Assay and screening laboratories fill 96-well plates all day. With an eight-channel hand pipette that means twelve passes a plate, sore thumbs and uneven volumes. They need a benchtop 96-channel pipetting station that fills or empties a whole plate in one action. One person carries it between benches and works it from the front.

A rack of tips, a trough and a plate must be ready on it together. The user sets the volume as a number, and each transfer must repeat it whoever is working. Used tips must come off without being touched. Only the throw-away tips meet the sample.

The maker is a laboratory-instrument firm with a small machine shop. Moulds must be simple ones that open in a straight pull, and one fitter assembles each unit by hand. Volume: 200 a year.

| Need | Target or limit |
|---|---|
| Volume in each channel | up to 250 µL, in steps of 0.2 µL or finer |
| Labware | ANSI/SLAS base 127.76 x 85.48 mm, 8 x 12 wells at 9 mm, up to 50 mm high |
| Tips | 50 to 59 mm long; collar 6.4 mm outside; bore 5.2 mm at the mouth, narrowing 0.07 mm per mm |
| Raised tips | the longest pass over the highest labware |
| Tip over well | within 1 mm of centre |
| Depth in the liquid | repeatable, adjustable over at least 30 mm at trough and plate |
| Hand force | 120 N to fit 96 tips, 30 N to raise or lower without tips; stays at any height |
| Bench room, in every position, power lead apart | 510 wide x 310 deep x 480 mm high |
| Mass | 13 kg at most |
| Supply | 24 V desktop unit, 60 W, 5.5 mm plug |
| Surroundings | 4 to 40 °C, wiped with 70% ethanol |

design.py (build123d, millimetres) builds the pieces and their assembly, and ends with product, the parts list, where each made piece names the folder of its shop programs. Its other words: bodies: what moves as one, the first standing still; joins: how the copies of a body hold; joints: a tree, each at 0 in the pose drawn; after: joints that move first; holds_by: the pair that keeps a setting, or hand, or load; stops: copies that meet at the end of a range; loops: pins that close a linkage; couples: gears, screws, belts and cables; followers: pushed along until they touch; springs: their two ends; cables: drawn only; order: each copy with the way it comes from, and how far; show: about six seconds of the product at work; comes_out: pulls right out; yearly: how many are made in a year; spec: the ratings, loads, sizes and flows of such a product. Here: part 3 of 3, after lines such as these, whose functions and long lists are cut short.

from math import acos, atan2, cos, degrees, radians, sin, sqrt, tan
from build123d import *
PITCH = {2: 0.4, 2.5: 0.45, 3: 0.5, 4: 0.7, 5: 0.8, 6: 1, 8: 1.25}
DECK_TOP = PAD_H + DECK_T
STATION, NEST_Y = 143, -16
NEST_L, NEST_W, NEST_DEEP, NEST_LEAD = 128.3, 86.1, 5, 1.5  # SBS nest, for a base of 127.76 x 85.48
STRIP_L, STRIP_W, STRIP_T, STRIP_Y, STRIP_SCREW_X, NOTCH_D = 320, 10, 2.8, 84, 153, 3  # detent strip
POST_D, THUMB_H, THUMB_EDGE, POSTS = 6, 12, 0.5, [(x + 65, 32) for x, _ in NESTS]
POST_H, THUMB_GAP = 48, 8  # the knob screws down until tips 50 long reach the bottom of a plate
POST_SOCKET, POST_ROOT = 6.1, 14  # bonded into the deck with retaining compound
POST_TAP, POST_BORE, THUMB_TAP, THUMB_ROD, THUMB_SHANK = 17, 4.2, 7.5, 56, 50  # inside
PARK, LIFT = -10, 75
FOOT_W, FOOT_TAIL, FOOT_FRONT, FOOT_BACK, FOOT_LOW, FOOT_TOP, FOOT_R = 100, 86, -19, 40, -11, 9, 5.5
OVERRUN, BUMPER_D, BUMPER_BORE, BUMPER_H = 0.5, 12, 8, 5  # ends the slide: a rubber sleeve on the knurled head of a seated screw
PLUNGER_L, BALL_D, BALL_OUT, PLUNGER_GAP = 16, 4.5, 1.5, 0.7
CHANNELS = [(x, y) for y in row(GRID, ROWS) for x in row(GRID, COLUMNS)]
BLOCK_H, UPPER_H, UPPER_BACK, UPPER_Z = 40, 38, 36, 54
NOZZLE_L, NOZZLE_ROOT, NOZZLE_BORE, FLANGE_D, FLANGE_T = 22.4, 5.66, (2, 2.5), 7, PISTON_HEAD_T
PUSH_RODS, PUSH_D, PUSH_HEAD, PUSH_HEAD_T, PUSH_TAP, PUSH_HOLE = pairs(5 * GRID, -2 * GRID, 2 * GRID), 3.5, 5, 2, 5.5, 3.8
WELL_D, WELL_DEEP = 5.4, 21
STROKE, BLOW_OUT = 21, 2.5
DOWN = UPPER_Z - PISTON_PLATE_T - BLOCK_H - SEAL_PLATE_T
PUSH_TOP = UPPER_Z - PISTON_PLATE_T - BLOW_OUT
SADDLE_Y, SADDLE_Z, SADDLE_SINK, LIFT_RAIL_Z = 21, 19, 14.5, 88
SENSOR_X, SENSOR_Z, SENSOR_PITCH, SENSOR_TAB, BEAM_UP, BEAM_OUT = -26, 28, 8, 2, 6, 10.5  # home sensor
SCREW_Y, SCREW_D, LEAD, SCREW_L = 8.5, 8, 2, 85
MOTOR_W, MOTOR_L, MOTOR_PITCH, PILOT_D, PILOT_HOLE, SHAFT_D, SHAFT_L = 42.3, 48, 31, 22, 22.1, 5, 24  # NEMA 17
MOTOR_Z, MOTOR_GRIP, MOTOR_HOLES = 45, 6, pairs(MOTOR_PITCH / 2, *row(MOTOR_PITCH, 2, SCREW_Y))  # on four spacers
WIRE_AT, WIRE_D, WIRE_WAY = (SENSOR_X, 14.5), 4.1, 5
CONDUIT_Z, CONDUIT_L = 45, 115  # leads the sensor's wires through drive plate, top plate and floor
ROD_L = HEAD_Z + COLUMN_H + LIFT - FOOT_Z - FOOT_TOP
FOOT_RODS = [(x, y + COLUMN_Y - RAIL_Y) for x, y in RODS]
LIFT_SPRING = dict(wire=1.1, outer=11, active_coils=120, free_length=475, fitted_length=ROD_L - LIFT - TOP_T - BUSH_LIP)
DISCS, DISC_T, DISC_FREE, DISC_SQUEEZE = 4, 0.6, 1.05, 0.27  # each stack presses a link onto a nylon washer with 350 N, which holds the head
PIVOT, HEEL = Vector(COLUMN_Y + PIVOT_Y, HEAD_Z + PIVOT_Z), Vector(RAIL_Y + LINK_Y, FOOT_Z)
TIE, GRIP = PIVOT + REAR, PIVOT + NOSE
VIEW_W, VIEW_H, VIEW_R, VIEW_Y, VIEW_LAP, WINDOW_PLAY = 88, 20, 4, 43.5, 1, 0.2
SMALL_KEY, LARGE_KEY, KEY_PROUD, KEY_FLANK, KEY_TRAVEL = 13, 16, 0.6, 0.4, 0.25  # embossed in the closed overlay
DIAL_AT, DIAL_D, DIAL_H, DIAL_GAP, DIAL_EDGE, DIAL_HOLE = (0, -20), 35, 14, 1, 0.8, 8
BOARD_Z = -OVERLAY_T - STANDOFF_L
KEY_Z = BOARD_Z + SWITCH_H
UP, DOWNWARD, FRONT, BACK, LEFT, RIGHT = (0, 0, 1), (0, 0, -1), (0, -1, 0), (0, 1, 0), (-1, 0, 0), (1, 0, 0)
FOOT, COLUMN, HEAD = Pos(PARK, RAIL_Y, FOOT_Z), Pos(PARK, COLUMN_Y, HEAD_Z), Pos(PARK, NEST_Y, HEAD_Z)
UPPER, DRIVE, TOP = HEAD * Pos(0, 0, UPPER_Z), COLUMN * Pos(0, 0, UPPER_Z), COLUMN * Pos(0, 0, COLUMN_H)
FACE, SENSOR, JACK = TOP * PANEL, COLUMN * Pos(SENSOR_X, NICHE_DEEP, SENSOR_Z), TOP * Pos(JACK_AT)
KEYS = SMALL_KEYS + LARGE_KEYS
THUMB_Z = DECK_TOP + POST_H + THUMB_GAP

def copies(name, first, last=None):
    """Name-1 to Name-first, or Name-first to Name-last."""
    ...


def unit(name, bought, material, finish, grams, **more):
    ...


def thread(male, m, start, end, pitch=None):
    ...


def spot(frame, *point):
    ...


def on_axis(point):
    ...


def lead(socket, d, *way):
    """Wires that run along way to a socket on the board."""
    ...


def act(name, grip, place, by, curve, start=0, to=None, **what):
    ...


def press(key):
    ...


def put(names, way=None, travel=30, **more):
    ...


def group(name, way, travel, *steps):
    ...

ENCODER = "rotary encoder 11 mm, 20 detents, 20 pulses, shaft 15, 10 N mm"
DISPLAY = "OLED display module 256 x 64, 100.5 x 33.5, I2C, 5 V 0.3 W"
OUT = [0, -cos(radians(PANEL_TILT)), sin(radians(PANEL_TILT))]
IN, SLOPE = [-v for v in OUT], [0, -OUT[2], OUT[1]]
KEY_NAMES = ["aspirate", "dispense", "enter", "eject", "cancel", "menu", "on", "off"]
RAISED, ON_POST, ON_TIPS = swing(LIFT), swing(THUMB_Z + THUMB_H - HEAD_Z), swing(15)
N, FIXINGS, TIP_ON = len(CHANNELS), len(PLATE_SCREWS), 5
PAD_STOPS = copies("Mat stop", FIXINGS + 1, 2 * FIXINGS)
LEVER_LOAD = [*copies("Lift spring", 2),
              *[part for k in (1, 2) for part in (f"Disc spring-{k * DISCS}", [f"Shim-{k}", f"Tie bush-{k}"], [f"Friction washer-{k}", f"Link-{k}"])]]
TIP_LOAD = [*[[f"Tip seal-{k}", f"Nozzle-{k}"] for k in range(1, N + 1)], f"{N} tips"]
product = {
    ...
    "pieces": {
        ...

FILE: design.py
        **unit("Encoder", ENCODER, "zinc steel", "zinc steel", 4), **unit("Encoder shaft", ENCODER, "aluminium", "aluminium", 1.2),
        **unit("Display", DISPLAY, "glass-filled epoxy board", "black", 17), **unit("Display screen", DISPLAY, "glass", "#12201c, lit", 5),
        **unit("Power socket", "DC barrel socket 5.5 x 2.5, round neck M12, 24 V 5 A", "pa6, glass-filled", "black plastic", 2.6, threads=[thread(True, 12, (0, 0, -14), (0, 0, 0), 1)]),
        **unit("Socket nut", "panel nut M12 x 1, 14 across flats", "brass, nickel-plated", "nickel", 2, threads=[thread(False, 12, (0, 0, 0), (0, 0, 4.3), 1)]),
        **unit("Power plug", "DC plug 5.5 x 2.5 on the lead of a desktop power supply 24 V 2.5 A", "pvc", "black plastic", 8),
    },
    "bodies": {
        "deck": ["Deck-1"],
        "foot": ["Deck carriage-1", "Foot-1", *copies("Foot screw", 4), "Detent plunger-1", "Mast-1", *copies("Mast screw", 4), *copies("Rest pad", 2), "Lift rail-1",
                 *copies("Lift rail screw", 4), *copies("Spring rod", 2), *copies("Lift spring", 2), *copies("Rod screw", 2),
                 *copies("Pivot stud", 3, 4), *copies("Heel screw", 2), *copies("Dowel", 2)],
        "ball": ["Detent ball-1"],
        "column": ["Lift carriage-1", "Column-1", *copies("Saddle screw", 4), *copies("Drive rail", 2), *copies("Drive rail screw", 10), "Home sensor-1",
                   *copies("Sensor screw", 2), *copies("Bumper", 3, 4), *copies("Bumper screw", 3, 4), *copies("Dowel", 3, 4), *copies("Dowel", 7, 10),
                   "Top plate-1", *copies("Top screw", 2), *copies("Rod bush", 2), "Conduit-1", "Support bearing-1", *copies("Support screw", 4),
                   "Motor-1", *copies("Motor spacer", 4), *copies("Motor screw", 4),
                   "Cylinder block-1", *copies("Piston seal", N), "Seal plate-1", *copies("Seal plate screw", FIXINGS), "Nozzle mat-1", *copies("Nozzle", N), "Nozzle plate-1",
                   *copies("Tip seal", N), *copies("Mat stop", FIXINGS), *copies("Nozzle plate screw", FIXINGS), *copies("Lower bolt", 4), *copies("Pivot stud", 2), *copies("Pivot screw", 2),
                   "Housing-1", *copies("Housing screw", 4), *copies("Insert", 4), "Power socket-1", "Socket nut-1", "Power plug-1", "Panel gasket-1", "Panel-1", "Overlay-1", "Window-1",
                   *copies("Standoff", 8), *copies("Panel screw", 4), "Display-1", "Display screen-1", "Board-1", *copies("Board screw", 8), *copies("Key switch", 8), "Encoder-1"],
        "lever": ["Left arm-1", "Right arm-1", "Grip-1", "Tie bar-1", *copies("Bush", 2), *copies("Disc spring", 2 * DISCS), *copies("Shim", 2), *copies("Friction washer", 2), *copies("Spacer", 2),
                  *copies("Tie screw", 2), *copies("Grip screw", 2)],
        "left link": ["Link-1", "Bush-3", "Tie bush-1"], "right link": ["Link-2", "Bush-4", "Tie bush-2"],
        "screw": ["Lead screw-1", "Support inner ring-1", "Lock nut-1", "Coupling-1", *copies("Coupling screw", 2), "Motor shaft-1"],
        "pistons": [*copies("Drive carriage", 2), "Drive plate-1", "Home flag-1", "Stroke stop-1", *copies("Dowel", 5, 6), *copies("Drive screw", 8), "Lead nut-1", *copies("Nut screw", 4),
                    "Piston block-1", *copies("Piston", N), "Piston pad-1", *PAD_STOPS, "Piston plate-1", *copies("Piston plate screw", FIXINGS),
                    *copies("Bore plug", 5), *copies("Upper bolt", 4), *copies("Guard washer", 2), "Guard-1", *copies("Guard screw", 2)],
        "stripper": ["Stripper-1", *copies("Push rod", 4), *copies("Stripper screw", 4), *copies("Stripper spring", 4)],
        "dial": ["Encoder shaft-1", "Dial-1", "Dial screw-1"],
        **{f"{name} key": [f"Switch button-{k}"] for k, name in enumerate(KEY_NAMES, 1)},
        **{f"post {k}": [f"Post screw-{k}", f"Post knob-{k}"] for k in (1, 2)},
    },
    "joins": [
        *[[pad, owner, "glue"] for pad, owner in zip(copies("Rubber foot", 4), ["Deck-1", "Deck-1", *copies("Outrigger", 2)])], *[[pad, "Mast-1", "glue"] for pad in copies("Rest pad", 2)],
        *[[bush, eye, "press"] for bush, eye in zip(copies("Bush", 4) + copies("Tie bush", 2), ["Left arm-1", "Right arm-1"] + 2 * copies("Link", 2))],
        *[[plug, "Piston block-1", "press"] for plug in copies("Bore plug", 5)],
        *[[post, "Deck-1", "glue"] for post in copies("Post", 2) + ["Rack stop-1"]], ["Conduit-1", "Top plate-1", "glue"],
        *[[f"Dowel-{2 * k + side}", owner, "press"] for k, owner in enumerate(("Foot-1", "Column-1", "Drive plate-1", "Cylinder block-1", "Cylinder block-1")) for side in (1, 2)],
        # What is set on its thread stays set by thread locker
        *[[f"Post knob-{k}", f"Post screw-{k}", "glue"] for k in (1, 2)], ["Detent plunger-1", "Foot-1", "glue"], ["Home flag-1", "Drive plate-1", "glue"],
        *[[f"Bumper-{k}", f"Bumper screw-{k}", "press"] for k in (1, 2, 3, 4)],  # stretched over the head
        # The inserts are melted in on their knurls, and the standoffs clinch themselves into the sheet
        *[[insert, "Housing-1", "press"] for insert in copies("Insert", 4)], *[[standoff, "Panel-1", "press"] for standoff in copies("Standoff", 8)],
        ["Overlay-1", "Panel-1", "glue"], ["Window-1", "Overlay-1", "glue"], ["Window-1", "Panel-1", "glue"],
        ["Power plug-1", "Power socket-1", "press"],  # a contact spring holds the plug, which pulls out by hand
        *[[part, "Board-1", "solder"] for part in copies("Key switch", 8) + ["Encoder-1"]],
    ],
    "joints": [
        # Nothing locks the slide while the head is low; posts and labware are then in its way
        {"name": "slide", "type": "slide", "on": "deck", "moves": "foot", "at": spot(FOOT, 0, 0, 0), "axis": RIGHT,
         "range": [-STATION - OVERRUN - PARK, STATION + OVERRUN - PARK], "after": {"lever": RAISED}, "holds_by": ["Detent ball-1", "Detent strip-1"]},
        {"name": "detent", "type": "slide", "on": "foot", "moves": "ball", "at": [PARK, STRIP_Y, DECK_TOP], "axis": UP, "range": [PLUNGER_GAP - BALL_OUT, PLUNGER_GAP]},
        {"name": "lift", "type": "slide", "on": "foot", "moves": "column", "at": spot(COLUMN, 0, SADDLE_Y, SADDLE_Z), "axis": UP, "range": [0, LIFT]},
        {"name": "lever", "type": "hinge", "on": "column", "moves": "lever", "at": on_axis(PIVOT), "axis": LEFT, "range": [0, RAISED], "holds_by": ["Friction washer-2", "Link-2"]},
        *[{"name": link, "type": "hinge", "on": "foot", "moves": link, "at": on_axis(HEEL), "axis": LEFT} for link in ("left link", "right link")],
        # The seals' drag, many times the pistons' weight, holds them while the motor is off
        {"name": "motor", "type": "hinge", "on": "column", "moves": "screw", "at": spot(TOP, 0, SCREW_Y, 0), "axis": DOWNWARD, "range": [-DOWN * 360 / LEAD, STROKE * 360 / LEAD]},
        {"name": "pistons", "type": "slide", "on": "column", "moves": "pistons", "at": spot(DRIVE, 0, SCREW_Y, UPPER_H / 2), "axis": UP, "range": [-DOWN, STROKE]},
        {"name": "strip", "type": "slide", "on": "column", "moves": "stripper", "at": spot(HEAD, 0, 0, 0), "axis": UP, "range": [BLOW_OUT - DOWN, 0]},
        {"name": "dial", "type": "hinge", "on": "column", "moves": "dial", "at": spot(FACE, *DIAL_AT, 0), "axis": IN},
        # A finger works each button through the overlay, whose key dishes with it
        *[{"name": name, "type": "slide", "on": "column", "moves": f"{name} key", "at": spot(FACE, *place, KEY_Z), "axis": IN, "range": [0, KEY_TRAVEL]} for name, place in zip(KEY_NAMES, KEYS)],
        *[{"name": f"post {k}", "type": "screw", "on": "deck", "moves": f"post {k}", "at": [x, y, THUMB_Z], "axis": UP, "pitch": PITCH[4], "comes_out": True, "after": {"lever": RAISED},
           "range": [-THUMB_GAP * 360 / PITCH[4], (THUMB_SHANK - THUMB_GAP + 1) * 360 / PITCH[4]], "holds_by": [f"Post screw-{k}", f"Post-{k}"]} for k, (x, y) in enumerate(POSTS, 1)],
    ],
    "loops": [{"between": [link, "lever"], "at": on_axis(TIE), "axis": LEFT} for link in ("left link", "right link")],
    "couples": [{"follows": "pistons", "drive": "motor", "ratio": LEAD / 360, "between": ["Lead nut-1", "Lead screw-1"]}],
    "followers": [
        {"joint": "detent", "between": ["Detent ball-1", "Detent strip-1"], "toward": -1},
        {"joint": "strip", "between": ["Push rod-1", "Piston plate-1"], "toward": 1},
    ],
    "stops": [
        {"joint": "slide", "at": -STATION - OVERRUN - PARK, "between": ["Foot-1", "Bumper-1"]},
        {"joint": "slide", "at": STATION + OVERRUN - PARK, "between": ["Foot-1", "Bumper-2"]},
        {"joint": "lift", "at": 0, "between": ["Top plate-1", "Rest pad-1"]},
        {"joint": "lift", "at": LIFT, "between": ["Bumper-3", "Mast-1"]},
        {"joint": "pistons", "at": -DOWN, "between": ["Piston plate-1", "Seal plate-1"]},
        {"joint": "pistons", "at": STROKE, "between": ["Stroke stop-1", "Column-1"]},
        {"joint": "strip", "at": 0, "between": ["Stripper-1", "Nozzle plate-1"]},
    ],
    "springs": [
        *[{"copy": f"Lift spring-{k}", "from": ["foot", spot(FOOT, *rod, FOOT_TOP)], "to": ["column", spot(FOOT, *rod, FOOT_TOP + LIFT_SPRING["fitted_length"])]} for k, rod in enumerate(FOOT_RODS, 1)],
        *[{"copy": f"Stripper spring-{k}", "from": ["column", spot(HEAD, *rod, BLOCK_H - WELL_DEEP)], "to": ["stripper", spot(HEAD, *rod, PUSH_TOP - PUSH_HEAD_T)]} for k, rod in enumerate(PUSH_RODS, 1)],
        *[{"copy": f"Post spring-{k}", "from": ["deck", [x, y, DECK_TOP - POST_ROOT]], "to": [f"post {k}", [x, y, THUMB_Z - THUMB_SHANK]]} for k, (x, y) in enumerate(POSTS, 1)],
    ],
    "cables": [
        {"d": 3.5, "finish": "black rubber", "through": [
            ["column", spot(JACK, 0, 24, 0), BACK], ["column", spot(JACK, 0, 36, -20), DOWNWARD], ["column", spot(JACK, -4, 33, -58), [-0.6, 0, -1]],
            ["foot", [PARK - 10, 135, 170], DOWNWARD], ["deck", [-70, 170, 2], LEFT], ["deck", [-230, 150, 2], [-1, -0.4, 0]], ["deck", [-296, 86, 2], FRONT],
            ["deck", [-291, 16, 2], [-0.5, -1, 0]], ["deck", [-328, -14, 2], [-0.6, -1, 0]], ["deck", [-340, -59, 2], [-1, -1, 0]], ["deck", [-435, -70, 2], [-1, 0.2, 0]],
            ["deck", [-516, -28, 2], [-1, 0.3, 0]], ["deck", [-575, -20, 2], LEFT]]},
        lead("supply", 2.4, [spot(JACK, 0, -18.5, 0), FRONT]),
        lead("motor", 3, [spot(TOP, 0, SCREW_Y - MOTOR_W / 2, MOTOR_Z + MOTOR_L - 6), FRONT]),
        lead("display", 2.4, [spot(FACE, -28, VIEW_Y + 15, BOARD_Z - 1.6), IN], [spot(FACE, -28, VIEW_Y - 5, BOARD_Z - 24), SLOPE]),
        lead("home", 1.8, [spot(SENSOR, 0, -1.5, BEAM_UP + 3), UP], [spot(COLUMN, *WIRE_AT, CONDUIT_Z), UP], [spot(TOP, *WIRE_AT, 10), UP]),
    ],
    "order": [
        put("Deck-1"), put(copies("Outrigger", 2), DOWNWARD), put(copies("Outrigger screw", 4), DOWNWARD), put(copies("Rubber foot", 4), DOWNWARD), put(copies("Handle", 2), UP), put(copies("Handle screw", 4), DOWNWARD),
        put("Rack holder-1", UP), put(copies("Floor screw", 2) + copies("Wall screw", 2), UP, 40), put("Detent strip-1", UP), put(copies("Strip screw", 2), UP),
        put(["Deck rail-1", "Deck carriage-1"], UP), put(copies("Deck rail screw", 3) + copies("Deck rail screw", 6, 9), UP),
        put(copies("Deck rail screw", 4, 5), UP, aside={"Deck carriage-1": [80, 0, 0]}),
        put(copies("Bumper screw", 2), UP), put(copies("Bumper", 2), UP),
        put(copies("Post", 2) + ["Rack stop-1"], UP), put(copies("Post spring", 2), UP, 70),
        *[step for k in (1, 2) for step in group(f"knob {k}", UP, 45, put(f"Post screw-{k}"), put(f"Post knob-{k}", UP))],
        *group("foot", UP, 30, put("Foot-1"), put(copies("Dowel", 2), FRONT)), put(copies("Foot screw", 4), UP), put(["Detent plunger-1", "Detent ball-1"], UP, 50),
        *group("mast", FRONT, 40, put("Mast-1"), put(["Lift rail-1", "Lift carriage-1"], FRONT), put(copies("Lift rail screw", 3, 4), FRONT),
               put(copies("Lift rail screw", 2), FRONT, aside={"Lift carriage-1": [0, 0, LIFT]}), put(copies("Rest pad", 2), UP)),
        put(copies("Mast screw", 4), BACK), put(copies("Spring rod", 2), UP),
        put(copies("Lift spring", 2), UP, ROD_L + 10), put(copies("Rod bush", 2), UP, 100), put(copies("Rod screw", 2), UP),
        *group("column", FRONT, 50, put("Column-1"), put(copies("Dowel", 3, 4), FRONT), put(copies("Bumper screw", 3, 4), BACK), put(copies("Bumper", 3, 4), BACK),
               put(["Drive rail-1", "Drive carriage-1"], FRONT), put(["Drive rail-2", "Drive carriage-2"], FRONT), put(copies("Drive rail screw", 7, 10), FRONT),
               put(copies("Drive rail screw", 6), FRONT, aside={name: [0, 0, 44] for name in copies("Drive carriage", 2)}),
               put("Home sensor-1", FRONT), put(copies("Sensor screw", 2), FRONT),
               *group("drive", FRONT, 40, put("Drive plate-1"), put(copies("Dowel", 5, 6), FRONT), put("Home flag-1", DOWNWARD)),
               put(copies("Drive screw", 8), FRONT), put("Stroke stop-1", DOWNWARD, 70)),
        put(copies("Saddle screw", 4), FRONT),
        *group("top", UP, 180, put("Top plate-1"), put(["Support bearing-1", "Support inner ring-1"], UP), put(copies("Support screw", 4), UP),
               put(["Lead screw-1", "Lead nut-1"], DOWNWARD, 45), put("Lock nut-1", UP), put("Coupling-1", UP), put("Coupling screw-1", FRONT),
               put(copies("Motor spacer", 4), UP), put(["Motor-1", "Motor shaft-1"], UP), put(copies("Motor screw", 4), DOWNWARD, 70), put("Coupling screw-2", FRONT)),
        # The nut's screws are tightened last, so that the nut finds the screw's line
        put(copies("Top screw", 2), UP), put(copies("Nut screw", 4), path=[[0, 0, 16], [0, -50, 0]]), put("Conduit-1", UP, CONDUIT_L + 10),
        *group("head", FRONT, 100, put("Cylinder block-1"), put(copies("Dowel", 7, 8), UP), put(copies("Dowel", 9, 10), DOWNWARD),
               put(copies("Piston seal", N), UP), put("Seal plate-1", UP), put(copies("Seal plate screw", FIXINGS), UP),
               *group("nozzles", DOWNWARD, 30, put("Nozzle plate-1"), put(copies("Nozzle", N), UP), put(copies("Mat stop", FIXINGS), UP), put("Nozzle mat-1", UP)),
               put(copies("Nozzle plate screw", FIXINGS), DOWNWARD), put(copies("Tip seal", N), DOWNWARD), put(copies("Stripper spring", 4), UP), put(copies("Push rod", 4), UP, 70),
               put("Stripper-1", DOWNWARD), put(copies("Stripper screw", 4), DOWNWARD),
               *group("pistons", UP, 50, put("Piston plate-1"), put(copies("Piston", N), UP, 50), put(PAD_STOPS, UP), put("Piston pad-1", UP), put("Piston block-1", UP),
                      put(copies("Piston plate screw", FIXINGS), DOWNWARD, 55), put(copies("Bore plug", 5), FRONT))),
        put(copies("Lower bolt", 4) + copies("Upper bolt", 4), FRONT, 100),
        put(copies("Guard washer", 2), FRONT), put("Guard-1", FRONT, 100), put(copies("Guard screw", 2), FRONT),
        put(["Pivot stud-1", "Pivot stud-3"], LEFT), put(["Pivot stud-2", "Pivot stud-4"], RIGHT),

        *group("left link", LEFT, 30, put("Link-1"), put(["Bush-3", "Tie bush-1"], RIGHT)), put("Heel screw-1", LEFT),
        *group("tie bar", RIGHT, 30, put("Tie bar-1"), *[put(disc, LEFT, 40) for disc in copies("Disc spring", DISCS) + ["Shim-1"]],
               *[put(disc, RIGHT, 40) for disc in copies("Disc spring", DISCS + 1, 2 * DISCS) + ["Shim-2"]]),
        *group("right link", RIGHT, 30, put("Link-2"), put(["Bush-4", "Tie bush-2"], LEFT)), put("Heel screw-2", RIGHT),
        put("Friction washer-1", LEFT), put("Spacer-1", LEFT), put("Friction washer-2", RIGHT), put("Spacer-2", RIGHT),
        *group("left arm", LEFT, 30, put("Left arm-1"), put("Bush-1", RIGHT)), *group("right arm", RIGHT, 30, put("Right arm-1"), put("Bush-2", LEFT)), put("Grip-1", FRONT),
        put(["Pivot screw-1", "Tie screw-1", "Grip screw-1"], LEFT), put(["Pivot screw-2", "Tie screw-2", "Grip screw-2"], RIGHT),
        *group("housing", UP, 110, put("Housing-1"), put(copies("Insert", 4), OUT), put("Power socket-1", BACK), put("Socket nut-1", path=[[0, -20, 0], [-30, 0, 0], [0, -110, 0]])),
        put(copies("Housing screw", 4), path=[[0, 0, 50], [0, -130, 0]]), put("Panel gasket-1", OUT),
        *group("panel", OUT, 40, put("Panel-1"), put(copies("Standoff", 8), OUT), put("Overlay-1", OUT), put("Window-1", IN), put(["Display-1", "Display screen-1"], IN),
               *group("board", IN, 30, put("Board-1"), put(copies("Key switch", 8) + copies("Switch button", 8), OUT), put(["Encoder-1", "Encoder shaft-1"], OUT)),
               put(copies("Board screw", 8), IN)),
        put(copies("Panel screw", 4), OUT), put("Dial-1", OUT), put("Dial screw-1", SLOPE, 20), put("Power plug-1", BACK),
    ],
    "spec": {
        "size": [458, 283, 358], "grams": 11100, "volts": 24, "watts": 15,
        "mates": [["Deck-1", "SBS nest"], ["Rack holder-1", "SBS nest"], ["Nozzle-1", "tip cone 200"], ["Nozzle plate-1", "pitch 9"]],
        # Only the throw-away tips touch the sample; drips and wiping reach these
        "wetted": ["Nozzle-1", "Tip seal-1", "Deck-1", "Rack holder-1"], "meets": ["water", "ethanol"], "range_c": [4, 40],
        "flows": [{"of": "air", "bar": 0.1, "in": spot(HEAD, *CHANNELS[0], FLANGE_T - NOZZLE_L), "out": spot(HEAD, *CHANNELS[0], 8), "bore": 2}],
        "work": [{"drive": "lever", "by": "arm", "out": "lift", "travel": LIFT, "newtons": TIP_ON * N},
                 {"drive": "motor", "by": "motor", "out": "pistons", "travel": DOWN + STROKE, "newtons": 630, "rated": 290}],  # N mm with the driver set to 1.5 A peak
        "loads": [{"on": "Cylinder block-1", "newtons": TIP_ON * N, "way": UP}, {"on": "Handle-2", "newtons": 110, "way": UP}],
        "acts": [
            act("plate in nest", "Deck-1", [STATION, NEST_Y, DECK_TOP], ["its weight"], [[0, 0.5], [NEST_DEEP - 0.2, 1], [NEST_DEEP, 3]], mate="SBS plate"),
            press("on"),
            act("raise the head", "Grip-1", on_axis(GRIP), LEVER_LOAD, [[0, 4], [RAISED / 2, 7], [RAISED - 1, 11], [RAISED, 15]], joint="lever", to=RAISED),
            act("slide to the next station", "Grip-1", on_axis(GRIP), [["Detent ball-1", "Detent strip-1"], "rail seals"],
                [[-PARK, 3], [0.5 - PARK, 18], [2 - PARK, 5], [STATION - PARK - 2, 5], [STATION - PARK - 0.5, -10], [STATION - PARK, 0]], joint="slide", start=-PARK, to=STATION - PARK),
            act("press the head into a rack of tips", "Grip-1", on_axis(GRIP), LEVER_LOAD + TIP_LOAD,
                [[RAISED, 7.5], [ON_TIPS + 2.1, 7.5], [ON_TIPS + 1.9, 42], [ON_TIPS + 0.1, 86], [ON_TIPS, 100]], joint="lever", start=RAISED, to=ON_TIPS, mate="tip 200"),
            act("knob detent", "Dial-1", spot(FACE, *DIAL_AT, DIAL_H / 2), ["detent of the bought encoder"], [[0, 2], [5, 10], [9, 2], [13, -5], [18, 2]], joint="dial", to=18),
            act("set the depth post", "Post knob-2", [*POSTS[1], THUMB_Z + THUMB_H / 2], ["Post spring-2", ["Post screw-2", "Post-2"]], [[0, 1], [720, 1]], joint="post 2", to=720),
            act("lower the head onto the post", "Grip-1", on_axis(GRIP), LEVER_LOAD, [[RAISED, 7.5], [ON_POST + 1, 7.5], [ON_POST, 12]], joint="lever", start=RAISED, to=ON_POST),
            press("aspirate"), press("dispense"), press("eject"),
        ],
    },
    "show": [
        {"light": True, "seconds": 0.2},
        {"move": {"lever": RAISED}, "seconds": 0.5}, {"move": {"slide": -STATION - PARK}, "seconds": 0.5}, {"move": {"lever": ON_TIPS}, "seconds": 0.4},
        {"move": {"lever": RAISED}, "seconds": 0.4}, {"move": {"slide": -PARK, "dial": 180}, "seconds": 0.5}, {"move": {"lever": ON_POST}, "seconds": 0.4},
        {"move": {"motor": 3580}, "seconds": 0.7}, {"move": {"lever": RAISED}, "seconds": 0.4}, {"move": {"slide": STATION - PARK}, "seconds": 0.5},
        {"move": {"lever": ON_POST}, "seconds": 0.4}, {"move": {"motor": -BLOW_OUT * 360 / LEAD}, "seconds": 0.7},
        {"move": {"lever": RAISED}, "seconds": 0.4}, {"move": {"slide": -STATION - PARK}, "seconds": 0.7},
        {"move": {"motor": -DOWN * 360 / LEAD}, "seconds": 0.4}, {"move": {"motor": 0}, "seconds": 0.3},
    ],
}
